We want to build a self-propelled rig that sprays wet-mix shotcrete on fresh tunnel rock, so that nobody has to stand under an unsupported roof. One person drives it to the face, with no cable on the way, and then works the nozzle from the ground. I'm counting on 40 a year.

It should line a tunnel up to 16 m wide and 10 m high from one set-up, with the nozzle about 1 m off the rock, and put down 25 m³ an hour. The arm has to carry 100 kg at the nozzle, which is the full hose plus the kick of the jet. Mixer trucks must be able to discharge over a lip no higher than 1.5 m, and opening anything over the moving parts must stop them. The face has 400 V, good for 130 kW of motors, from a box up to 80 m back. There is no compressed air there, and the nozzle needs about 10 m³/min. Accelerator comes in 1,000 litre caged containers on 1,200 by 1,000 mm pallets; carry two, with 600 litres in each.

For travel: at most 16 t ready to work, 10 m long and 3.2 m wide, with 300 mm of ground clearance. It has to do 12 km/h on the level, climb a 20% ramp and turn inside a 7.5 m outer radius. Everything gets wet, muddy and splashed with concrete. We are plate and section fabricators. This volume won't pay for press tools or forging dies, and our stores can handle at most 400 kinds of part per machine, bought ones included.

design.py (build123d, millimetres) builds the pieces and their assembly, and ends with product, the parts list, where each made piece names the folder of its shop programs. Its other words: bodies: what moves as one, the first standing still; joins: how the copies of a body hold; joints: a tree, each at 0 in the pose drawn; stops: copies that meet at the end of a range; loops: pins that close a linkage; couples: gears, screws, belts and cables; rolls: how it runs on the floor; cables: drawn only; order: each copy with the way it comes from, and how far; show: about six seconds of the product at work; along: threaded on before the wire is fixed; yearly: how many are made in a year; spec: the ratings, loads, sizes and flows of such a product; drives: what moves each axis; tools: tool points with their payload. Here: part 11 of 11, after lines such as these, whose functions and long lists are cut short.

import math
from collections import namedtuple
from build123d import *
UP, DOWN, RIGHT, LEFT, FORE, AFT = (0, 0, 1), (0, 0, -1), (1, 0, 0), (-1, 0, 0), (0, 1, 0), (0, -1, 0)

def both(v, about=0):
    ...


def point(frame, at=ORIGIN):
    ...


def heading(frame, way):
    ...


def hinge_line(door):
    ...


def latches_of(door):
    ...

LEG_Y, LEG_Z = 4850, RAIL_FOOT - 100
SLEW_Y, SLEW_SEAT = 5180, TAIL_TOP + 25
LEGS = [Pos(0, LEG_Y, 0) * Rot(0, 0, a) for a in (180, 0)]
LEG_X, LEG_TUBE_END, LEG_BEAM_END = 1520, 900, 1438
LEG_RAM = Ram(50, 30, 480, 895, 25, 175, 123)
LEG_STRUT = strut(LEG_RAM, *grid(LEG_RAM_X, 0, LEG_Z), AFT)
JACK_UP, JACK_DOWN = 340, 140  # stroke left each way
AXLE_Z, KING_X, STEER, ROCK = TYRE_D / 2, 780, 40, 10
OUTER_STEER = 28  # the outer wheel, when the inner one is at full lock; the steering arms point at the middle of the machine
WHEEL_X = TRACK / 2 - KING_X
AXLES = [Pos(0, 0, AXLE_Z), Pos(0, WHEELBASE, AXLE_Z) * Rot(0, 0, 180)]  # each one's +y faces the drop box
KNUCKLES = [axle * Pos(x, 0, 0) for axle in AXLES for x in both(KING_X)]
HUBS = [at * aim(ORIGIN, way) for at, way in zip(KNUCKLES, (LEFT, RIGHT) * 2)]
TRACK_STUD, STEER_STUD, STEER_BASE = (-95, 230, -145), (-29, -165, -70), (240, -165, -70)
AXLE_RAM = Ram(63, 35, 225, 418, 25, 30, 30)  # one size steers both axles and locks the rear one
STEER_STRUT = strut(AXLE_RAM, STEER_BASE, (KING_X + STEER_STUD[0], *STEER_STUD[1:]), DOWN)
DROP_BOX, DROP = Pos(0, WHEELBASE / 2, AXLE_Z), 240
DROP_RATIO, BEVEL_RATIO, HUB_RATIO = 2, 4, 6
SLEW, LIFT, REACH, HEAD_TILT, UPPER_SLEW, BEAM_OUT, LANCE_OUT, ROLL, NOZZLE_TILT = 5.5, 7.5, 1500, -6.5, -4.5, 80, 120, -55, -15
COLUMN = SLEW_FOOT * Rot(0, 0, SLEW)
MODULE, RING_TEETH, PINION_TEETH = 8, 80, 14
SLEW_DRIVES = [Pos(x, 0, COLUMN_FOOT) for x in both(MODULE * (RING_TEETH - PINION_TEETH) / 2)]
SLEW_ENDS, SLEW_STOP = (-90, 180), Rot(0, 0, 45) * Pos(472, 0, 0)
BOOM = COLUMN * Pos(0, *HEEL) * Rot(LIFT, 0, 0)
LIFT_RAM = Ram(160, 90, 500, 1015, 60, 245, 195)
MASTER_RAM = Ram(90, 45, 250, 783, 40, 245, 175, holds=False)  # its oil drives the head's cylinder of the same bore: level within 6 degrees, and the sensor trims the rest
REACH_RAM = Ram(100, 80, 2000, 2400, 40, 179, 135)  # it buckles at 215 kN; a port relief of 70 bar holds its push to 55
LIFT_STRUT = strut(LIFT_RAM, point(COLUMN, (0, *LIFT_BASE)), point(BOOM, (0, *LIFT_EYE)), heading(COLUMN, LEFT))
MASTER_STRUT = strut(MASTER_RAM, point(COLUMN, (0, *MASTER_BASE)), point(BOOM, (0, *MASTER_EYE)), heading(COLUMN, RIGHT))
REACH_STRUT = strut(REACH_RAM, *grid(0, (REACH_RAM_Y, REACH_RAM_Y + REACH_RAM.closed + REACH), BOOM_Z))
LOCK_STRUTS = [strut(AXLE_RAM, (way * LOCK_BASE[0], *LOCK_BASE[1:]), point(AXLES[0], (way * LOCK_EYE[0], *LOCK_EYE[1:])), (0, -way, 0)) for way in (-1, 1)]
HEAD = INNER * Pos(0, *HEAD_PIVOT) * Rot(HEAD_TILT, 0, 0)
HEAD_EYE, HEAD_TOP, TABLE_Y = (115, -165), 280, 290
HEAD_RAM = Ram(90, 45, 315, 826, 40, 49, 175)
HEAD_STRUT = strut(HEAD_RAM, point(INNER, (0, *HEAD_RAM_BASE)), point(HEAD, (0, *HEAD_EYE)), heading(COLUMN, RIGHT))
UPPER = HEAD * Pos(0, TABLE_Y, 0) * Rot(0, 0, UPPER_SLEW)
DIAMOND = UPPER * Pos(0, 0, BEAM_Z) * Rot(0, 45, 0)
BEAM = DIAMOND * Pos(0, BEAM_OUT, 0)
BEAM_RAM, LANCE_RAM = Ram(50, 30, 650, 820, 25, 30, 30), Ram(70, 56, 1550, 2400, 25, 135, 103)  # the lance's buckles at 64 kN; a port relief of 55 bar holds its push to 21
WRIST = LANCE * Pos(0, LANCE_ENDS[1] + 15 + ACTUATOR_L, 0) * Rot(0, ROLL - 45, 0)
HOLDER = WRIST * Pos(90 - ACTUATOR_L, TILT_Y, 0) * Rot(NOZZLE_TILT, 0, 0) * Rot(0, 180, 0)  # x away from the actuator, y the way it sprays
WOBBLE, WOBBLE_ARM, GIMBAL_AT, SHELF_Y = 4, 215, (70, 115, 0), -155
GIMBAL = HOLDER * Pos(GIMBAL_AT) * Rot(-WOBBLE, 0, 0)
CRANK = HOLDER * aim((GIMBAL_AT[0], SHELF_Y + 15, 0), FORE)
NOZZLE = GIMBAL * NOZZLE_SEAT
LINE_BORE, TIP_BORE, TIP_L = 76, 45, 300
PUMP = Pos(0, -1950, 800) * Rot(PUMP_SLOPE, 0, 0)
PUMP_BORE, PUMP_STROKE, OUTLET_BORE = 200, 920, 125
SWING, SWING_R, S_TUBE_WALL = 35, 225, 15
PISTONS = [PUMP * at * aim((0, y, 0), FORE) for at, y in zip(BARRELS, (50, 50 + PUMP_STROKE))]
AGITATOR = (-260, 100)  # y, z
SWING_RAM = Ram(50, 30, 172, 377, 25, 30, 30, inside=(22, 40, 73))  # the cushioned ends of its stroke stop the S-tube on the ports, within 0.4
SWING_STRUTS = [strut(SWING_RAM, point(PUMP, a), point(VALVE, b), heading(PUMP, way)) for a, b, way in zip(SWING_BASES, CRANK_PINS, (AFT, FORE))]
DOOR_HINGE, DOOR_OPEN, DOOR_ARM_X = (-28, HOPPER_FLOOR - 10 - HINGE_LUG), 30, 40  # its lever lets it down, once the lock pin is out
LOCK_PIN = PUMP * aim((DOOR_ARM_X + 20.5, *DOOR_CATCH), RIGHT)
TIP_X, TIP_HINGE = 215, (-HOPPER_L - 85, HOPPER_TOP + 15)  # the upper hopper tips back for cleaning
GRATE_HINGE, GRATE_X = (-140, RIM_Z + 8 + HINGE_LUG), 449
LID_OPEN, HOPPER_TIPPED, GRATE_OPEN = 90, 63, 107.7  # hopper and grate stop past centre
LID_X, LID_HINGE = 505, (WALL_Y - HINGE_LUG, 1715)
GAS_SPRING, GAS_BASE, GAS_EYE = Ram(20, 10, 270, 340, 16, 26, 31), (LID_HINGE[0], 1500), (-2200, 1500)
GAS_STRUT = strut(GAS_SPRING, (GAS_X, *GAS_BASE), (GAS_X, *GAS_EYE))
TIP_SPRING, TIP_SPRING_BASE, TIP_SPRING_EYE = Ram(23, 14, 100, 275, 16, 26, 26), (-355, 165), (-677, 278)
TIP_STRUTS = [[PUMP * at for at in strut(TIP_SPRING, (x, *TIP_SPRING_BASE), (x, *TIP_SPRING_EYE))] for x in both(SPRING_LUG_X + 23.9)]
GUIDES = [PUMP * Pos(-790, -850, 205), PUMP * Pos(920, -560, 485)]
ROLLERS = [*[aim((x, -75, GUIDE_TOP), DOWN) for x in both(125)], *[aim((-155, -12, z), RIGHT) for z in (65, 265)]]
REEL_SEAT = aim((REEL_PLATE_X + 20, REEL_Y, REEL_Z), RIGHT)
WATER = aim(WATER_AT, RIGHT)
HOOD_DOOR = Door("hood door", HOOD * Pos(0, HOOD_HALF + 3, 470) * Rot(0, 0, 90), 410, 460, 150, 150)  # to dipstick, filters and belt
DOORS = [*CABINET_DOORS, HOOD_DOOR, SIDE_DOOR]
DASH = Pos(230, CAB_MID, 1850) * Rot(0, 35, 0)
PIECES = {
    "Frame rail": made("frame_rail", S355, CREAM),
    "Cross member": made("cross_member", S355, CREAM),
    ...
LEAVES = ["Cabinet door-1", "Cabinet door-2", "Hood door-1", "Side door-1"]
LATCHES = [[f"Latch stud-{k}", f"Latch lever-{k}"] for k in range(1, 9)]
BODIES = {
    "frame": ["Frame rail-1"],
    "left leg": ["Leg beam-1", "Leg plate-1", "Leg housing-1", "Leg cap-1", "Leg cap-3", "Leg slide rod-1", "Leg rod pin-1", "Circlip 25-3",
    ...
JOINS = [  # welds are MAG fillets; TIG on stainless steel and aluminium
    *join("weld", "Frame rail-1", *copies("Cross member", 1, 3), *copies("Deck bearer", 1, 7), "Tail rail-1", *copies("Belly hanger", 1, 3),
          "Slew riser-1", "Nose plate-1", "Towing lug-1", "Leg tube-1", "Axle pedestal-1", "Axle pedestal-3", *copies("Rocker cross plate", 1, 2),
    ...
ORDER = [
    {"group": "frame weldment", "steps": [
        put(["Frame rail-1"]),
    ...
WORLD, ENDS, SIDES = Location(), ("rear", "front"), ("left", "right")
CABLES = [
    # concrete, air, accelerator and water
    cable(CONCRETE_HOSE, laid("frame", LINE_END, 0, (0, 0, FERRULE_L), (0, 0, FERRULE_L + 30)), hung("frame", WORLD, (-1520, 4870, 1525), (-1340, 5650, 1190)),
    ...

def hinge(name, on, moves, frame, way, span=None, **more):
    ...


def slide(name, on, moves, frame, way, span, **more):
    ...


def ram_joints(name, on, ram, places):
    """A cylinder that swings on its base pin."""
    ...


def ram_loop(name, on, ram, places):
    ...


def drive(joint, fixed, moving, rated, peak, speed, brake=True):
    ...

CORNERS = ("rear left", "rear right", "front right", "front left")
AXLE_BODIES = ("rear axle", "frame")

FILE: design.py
RAMS = [  # name, the body at its base and at its rod, cylinder, places
    ("lift", "column", "main boom", LIFT_RAM, LIFT_STRUT),
    ("levelling", "column", "main boom", MASTER_RAM, MASTER_STRUT),
    ("head", "inner boom", "head", HEAD_RAM, HEAD_STRUT),
    ("gas spring", "frame", "lid", GAS_SPRING, GAS_STRUT),
    *[(f"{hand} hopper spring", "frame", "upper hopper", TIP_SPRING, places) for hand, places in zip(SIDES, TIP_STRUTS)],
    *[(f"{hand} swing", "frame", "S-tube", SWING_RAM, places) for hand, places in zip(SIDES, SWING_STRUTS)],
    *[(f"{hand} lock", "frame", "rear axle", AXLE_RAM, places) for hand, places in zip(SIDES, LOCK_STRUTS)],
    *[(f"{ENDS[k]} steering", AXLE_BODIES[k], f"{CORNERS[2 * k + 1]} knuckle", AXLE_RAM, [AXLES[k] * at for at in STEER_STRUT]) for k in (0, 1)],
]
JOINTS = [
    hinge("slew", "frame", "column", COLUMN * Pos(0, 0, SLEW_SEAT + 38), UP, [end - SLEW for end in SLEW_ENDS]),
    hinge("lift", "column", "main boom", BOOM, RIGHT, (-5 - LIFT, 70 - LIFT)),
    slide("reach", "main boom", "inner boom", BOOM * REACH_STRUT[0], FORE, (-REACH, REACH_RAM.stroke - REACH)),
    hinge("head tilt", "inner boom", "head", HEAD, RIGHT, (-75 - HEAD_TILT, 25 - HEAD_TILT)),
    hinge("upper slew", "head", "cradle", UPPER * Pos(0, 0, HEAD_TOP + 66), UP, both(185, -UPPER_SLEW)),
    slide("beam", "cradle", "beam", DIAMOND, FORE, (-BEAM_OUT, BEAM_RAM.stroke - BEAM_OUT)),
    slide("lance", "beam", "lance", BEAM, FORE, (-LANCE_OUT, LANCE_RAM.stroke - LANCE_OUT)),
    hinge("nozzle roll", "lance", "wrist", WRIST, FORE, both(180, -ROLL)),
    hinge("nozzle tilt", "wrist", "nozzle holder", HOLDER, LEFT, both(120, -NOZZLE_TILT)),
    hinge("wobble", "nozzle holder", "wobble crank", CRANK, UP),
    hinge("gimbal", "nozzle holder", "gimbal", GIMBAL, RIGHT),
    hinge("yoke", "gimbal", "nozzle", GIMBAL, UP),
    *[hinge(f"{hand} pinion", "column", f"{hand} pinion", COLUMN * at, UP) for hand, at in zip(SIDES, SLEW_DRIVES)],
    hinge("S-tube", "frame", "S-tube", PUMP, FORE, (-2 * SWING, 0)),
    slide("left piston", "frame", "left piston", PISTONS[0], UP, (0, PUMP_STROKE)),
    slide("right piston", "frame", "right piston", PISTONS[1], UP, (-PUMP_STROKE, 0)),
    hinge("agitator", "frame", "agitator", PUMP * Pos(0, *AGITATOR), RIGHT),
    slide("lock pin", "frame", "lock pin", LOCK_PIN, UP, (0, 50), loose=True),
    hinge("clean-out door", "frame", "clean-out door", PUMP * Pos(0, *DOOR_HINGE), RIGHT, (0, DOOR_OPEN), after={"lock pin": 50}, holds_by=["Lock pin-1", "Clean-out lever-1"]),
    hinge("lid", "frame", "lid", Pos(0, *LID_HINGE), LEFT, (0, LID_OPEN), holds_by=["Gas spring barrel-1", "Gas spring rod-1"]),
    hinge("upper hopper", "frame", "upper hopper", PUMP * Pos(0, *TIP_HINGE), RIGHT, (0, HOPPER_TIPPED), after={"lid": LID_OPEN}),
    hinge("grate", "upper hopper", "grate", PUMP * Pos(0, *GRATE_HINGE), LEFT, (0, GRATE_OPEN), after={"lid": LID_OPEN}),
    hinge("cable reel", "frame", "cable reel", REEL_SEAT, UP),
    hinge("water reel", "frame", "water reel", WATER, UP, holds_by=["Water hub-1", "Water hub rotor-1"]),
    *[hinge(f"roller {k}", "frame", f"roller {k}", at, UP) for k, at in enumerate((guide * at for guide in GUIDES for at in ROLLERS), 1)],
    *[slide(f"{hand} leg", "frame", f"{hand} leg", at * LEG_STRUT[0], FORE, (-LEG_RAM.stroke, 0), after={f"{hand} jack": JACK_UP}) for hand, at in zip(SIDES, LEGS)],
    *[slide(f"{hand} jack", f"{hand} leg", f"{hand} foot", at * Pos(LEG_X, 0, LEG_Z), UP, (-JACK_DOWN, JACK_UP)) for hand, at in zip(SIDES, LEGS)],
    hinge("axle rock", "frame", "rear axle", AXLES[0], FORE, both(ROCK), holds_by=["Axle cylinder barrel-3", "Axle cylinder rod-3"]),  # free on the road; working pressure shuts the lock cylinders' valves
    *[hinge(f"{corner} steer", AXLE_BODIES[k // 2], f"{corner} knuckle", KNUCKLES[k], UP, (-OUTER_STEER, STEER) if k % 2 else None) for k, corner in enumerate(CORNERS)],
    *[hinge(f"{corner} wheel", f"{corner} knuckle", f"{corner} wheel", Pos(point(at, (0, 0, WHEEL_X))), RIGHT) for corner, at in zip(CORNERS, HUBS)],
    *[hinge(f"{ENDS[k]} track rod", f"{CORNERS[2 * k + 1]} knuckle", f"{ENDS[k]} track rod", KNUCKLES[2 * k + 1] * Pos(TRACK_STUD), UP) for k in (0, 1)],
    *[hinge(f"{ENDS[k]} half shafts", AXLE_BODIES[k], f"{ENDS[k]} half shafts", Pos(point(AXLES[k])), RIGHT) for k in (0, 1)],
    hinge("drive line", "frame", "drive line", DROP_BOX, FORE),
    hinge("travel rotor", "frame", "travel rotor", DROP_BOX * Pos(0, 0, DROP), FORE),
    hinge("steering wheel", "frame", "steering wheel", DASH * Pos(0, 0, 120), UP),
    *[hinge(f"latch {k + 1}", "frame", f"latch {k + 1}", at, UP, (0, 90), holds_by=LATCHES[k]) for k, at in enumerate(at for door in DOORS for at in latches_of(door))],
    *[hinge(door.name, "frame", door.name, hinge_line(door), UP, (0, 90), after={f"latch {2 * k + n}": 90 for n in (1, 2)}, holds_by=[LATCHES[2 * k][1], LEAVES[k]], lifts_off=door is HOOD_DOOR)
      for k, door in enumerate(DOORS)],  # shut, a cabinet door is kept on its hinges by the switch shaft
    *[joint for name, base, _, ram, places in RAMS for joint in ram_joints(name, base, ram, places)],
]
DRIVES = [
    drive("slew", "Slew drive-1", "Slew pinion-1", 22000, 25000, 5),  # both slew drives together, listed as the first
    drive("lift", "Lift barrel-1", "Lift rod-1", 160000, 188000, 3),
    drive("reach", "Reach barrel-1", "Reach rod-1", 46000, 54000, 200),  # as it pulls; on the telescopes, port reliefs hold the push to the same
    drive("head tilt", "Head barrel-1", "Head rod-1", 20000, 23500, 5),
    drive("upper slew", "Turntable case-1", "Turntable ring-1", 8000, 10000, 8),  # at 110 and 140 bar
    drive("beam", "Beam barrel-1", "Beam rod-1", 22000, 26000, 300),
    drive("lance", "Lance barrel-1", "Lance rod-1", 18000, 21000, 300),  # as it pulls, at 130 and 155 bar
    drive("nozzle roll", "Rotary actuator-1", "Rotary actuator output-1", 940, 1100, 30),
    drive("nozzle tilt", "Rotary actuator-2", "Rotary actuator output-2", 940, 1100, 30),
    drive("wobble", "Wobble motor-1", "Wobble motor shaft-1", 40, 55, 480, False),  # at 100 and 140 bar
    drive("S-tube", "Swing barrel-1", "Swing rod-1", 3100, 3500, 230),  # at 160 and 180 bar; the second swing cylinder pushes it back
    drive("agitator", "Agitator motor-1", "Agitator motor shaft-1", 500, 600, 150, False),  # at 115 and 140 bar
    drive("cable reel", "Reel drive-1", "Reel drive output-1", 770, 900, 90),  # at 95 and 110 bar
    *[drive(f"{hand} piston", f"Pump drive barrel-{k}", f"Pump drive rod-{k}", 140000, 159000, 300, False) for k, hand in enumerate(SIDES, 1)],
    *[drive(f"{hand} leg", f"Leg slide barrel-{k}", f"Leg slide rod-{k}", 22000, 26000, 100) for k, hand in enumerate(SIDES, 1)],
    *[drive(f"{hand} jack", f"Jack barrel-{k}", f"Jack rod-{k}", 114000, 133000, 80) for k, hand in enumerate(SIDES, 1)],
    *[drive(f"{corner} steer", f"Axle cylinder barrel-{k}", f"Axle cylinder rod-{k}", 6400, 7400, 15, False) for k, corner in enumerate(CORNERS[1::2], 1)],
    drive("front left wheel", "Travel motor-1", "Travel motor shaft-1", 24000, 32000, 460),  # for all four wheels: 62 kN, 15 km/h
]
SPANS = {joint["name"]: joint["range"] for joint in JOINTS if joint["type"] == "slide"}
STOPS = [
    *[{"joint": d["joint"], "at": end, "between": d["by"]} for d in DRIVES if d["joint"] in SPANS for end in SPANS[d["joint"]]],  # the ends of each stroke
    *[{"joint": "slew", "at": end - SLEW, "between": ["Column base-1", "Axle pedestal-5"]} for end in SLEW_ENDS],
    *[{"joint": "S-tube", "at": end, "between": [f"Swing barrel-{k}", f"Swing rod-{k}"]} for k, end in enumerate((0, -2 * SWING), 1)],  # the pushing cylinder runs out
    *[{"joint": f"latch {k}", "at": end, "between": pair} for k, pair in enumerate(LATCHES, 1) for end in (0, 90)],
    *[{"joint": door.name, "at": end, "between": [LEAVES[k], stop]} for k, (door, frame) in enumerate(zip(DOORS, ("Cabinet front-1", "Cabinet front-2", "Hood wall-1", "Side apron-1")))
      for end, stop in ((0, frame), (90, f"Hinge post-{2 * k + 1}"))],
    *[{"joint": joint, "at": end, "between": pair} for joint, end, *pair in (
        ("lid", 0, "Lid side-1", "Hopper rim-1"), ("lid", LID_OPEN, "Lid side-1", "Rear wall-1"),
        ("upper hopper", 0, "Hopper flange-2", "Hopper flange-1"), ("upper hopper", HOPPER_TIPPED, "Hopper handle-1", "Belly hanger-7"),
        ("grate", 0, "Grate side-1", "Hopper rim-1"), ("grate", GRATE_OPEN, "Grate side-1", "Splash wall-1"),
        ("clean-out door", 0, "Clean-out gasket-1", "Hopper floor-1"), ("clean-out door", DOOR_OPEN, "Clean-out lever-1", "Hopper front wall-1"),
        ("axle rock", ROCK, "Axle housing-1", "Axle pedestal-3"), ("axle rock", -ROCK, "Axle housing-1", "Axle pedestal-4"))],
]
geared = lambda follows, leads, ratio, *between: {"follows": follows, "drive": leads, "ratio": ratio, "between": between, "unit": True}
AT_CROWN = {"slew": 15, "lift": 22, "reach": 400, "head tilt": -22, "upper slew": -15, "nozzle tilt": 105}

product = {
    "name": "Tunnel shotcrete spraying rig",
    "yearly": 40,
    "pieces": PIECES,
    "bodies": BODIES,
    "joins": JOINS,  # screws get threadlocker, and the wet flanges of hopper and water box sealant; neither is listed
    "joints": JOINTS,
    "drives": DRIVES,
    "stops": STOPS,
    "loops": [
        *[ram_loop(name, end, ram, places) for name, _, end, ram, places in RAMS],
        *[{"between": [f"{ENDS[k]} track rod", f"{CORNERS[2 * k]} knuckle"], "at": point(KNUCKLES[2 * k], (-TRACK_STUD[0], *TRACK_STUD[1:])), "axis": UP} for k in (0, 1)],
        {"between": ["nozzle", "wobble crank"], "type": "ball", "at": point(GIMBAL, (0, -WOBBLE_ARM, 0)), "axis": heading(CRANK, UP)},
    ],
    "couples": [
        *[{"follows": f"{hand} pinion", "drive": "slew", "ratio": -RING_TEETH / PINION_TEETH, "between": [f"Slew pinion-{k}", "Slewing ring inner-1"]} for k, hand in enumerate(SIDES, 1)],
        geared("front half shafts", "front left wheel", HUB_RATIO, "Axle half shafts-2", "Axle hub-4"),
        geared("front right wheel", "front half shafts", 1 / HUB_RATIO, "Axle hub-3", "Axle half shafts-2"),
        geared("drive line", "front half shafts", BEVEL_RATIO, "Axle pinion-2", "Axle half shafts-2"),
        geared("travel rotor", "drive line", -DROP_RATIO, "Drop box input-1", "Drop box output-1"),
        geared("rear half shafts", "drive line", 1 / BEVEL_RATIO, "Axle half shafts-1", "Axle pinion-1"),
        *[geared(f"{corner} wheel", "rear half shafts", 1 / HUB_RATIO, f"Axle hub-{k}", "Axle half shafts-1") for k, corner in enumerate(CORNERS[:2], 1)],
    ],
    "rolls": {"along": FORE, "wheels": [[f"{corner} wheel", f"Tyre-{k}"] for k, corner in enumerate(CORNERS, 1)], "driven_by": "front left wheel"},  # with its legs up
    "tools": [{"on": "Nozzle tip-1", "at": point(NOZZLE, (0, 0, TIP_L + 12)), "payload_kg": 100}],  # the full hose and the jet's reaction
    "cables": CABLES,
    "order": ORDER,
    "show": [
        {"move": {**AT_CROWN, "nozzle roll": 55, "S-tube": -2 * SWING, "agitator": 360}, "seconds": 2.2},
        {"move": {**AT_CROWN, "beam": 500, "lance": 1300, "nozzle roll": 55, "wobble": 1080, "left piston": PUMP_STROKE, "right piston": -PUMP_STROKE, "agitator": 720}, "seconds": 1.8},
        {"move": {"S-tube": 0}, "seconds": 0.3},
        {"move": {**AT_CROWN, "beam": 500, "lance": 300, "nozzle roll": 0, "wobble": 2160, "left piston": 0, "right piston": 0, "agitator": 1080}, "seconds": 1.8},
    ],
    "spec": {"grams": 14500000, "volts": 400, "watts": 130000},
}
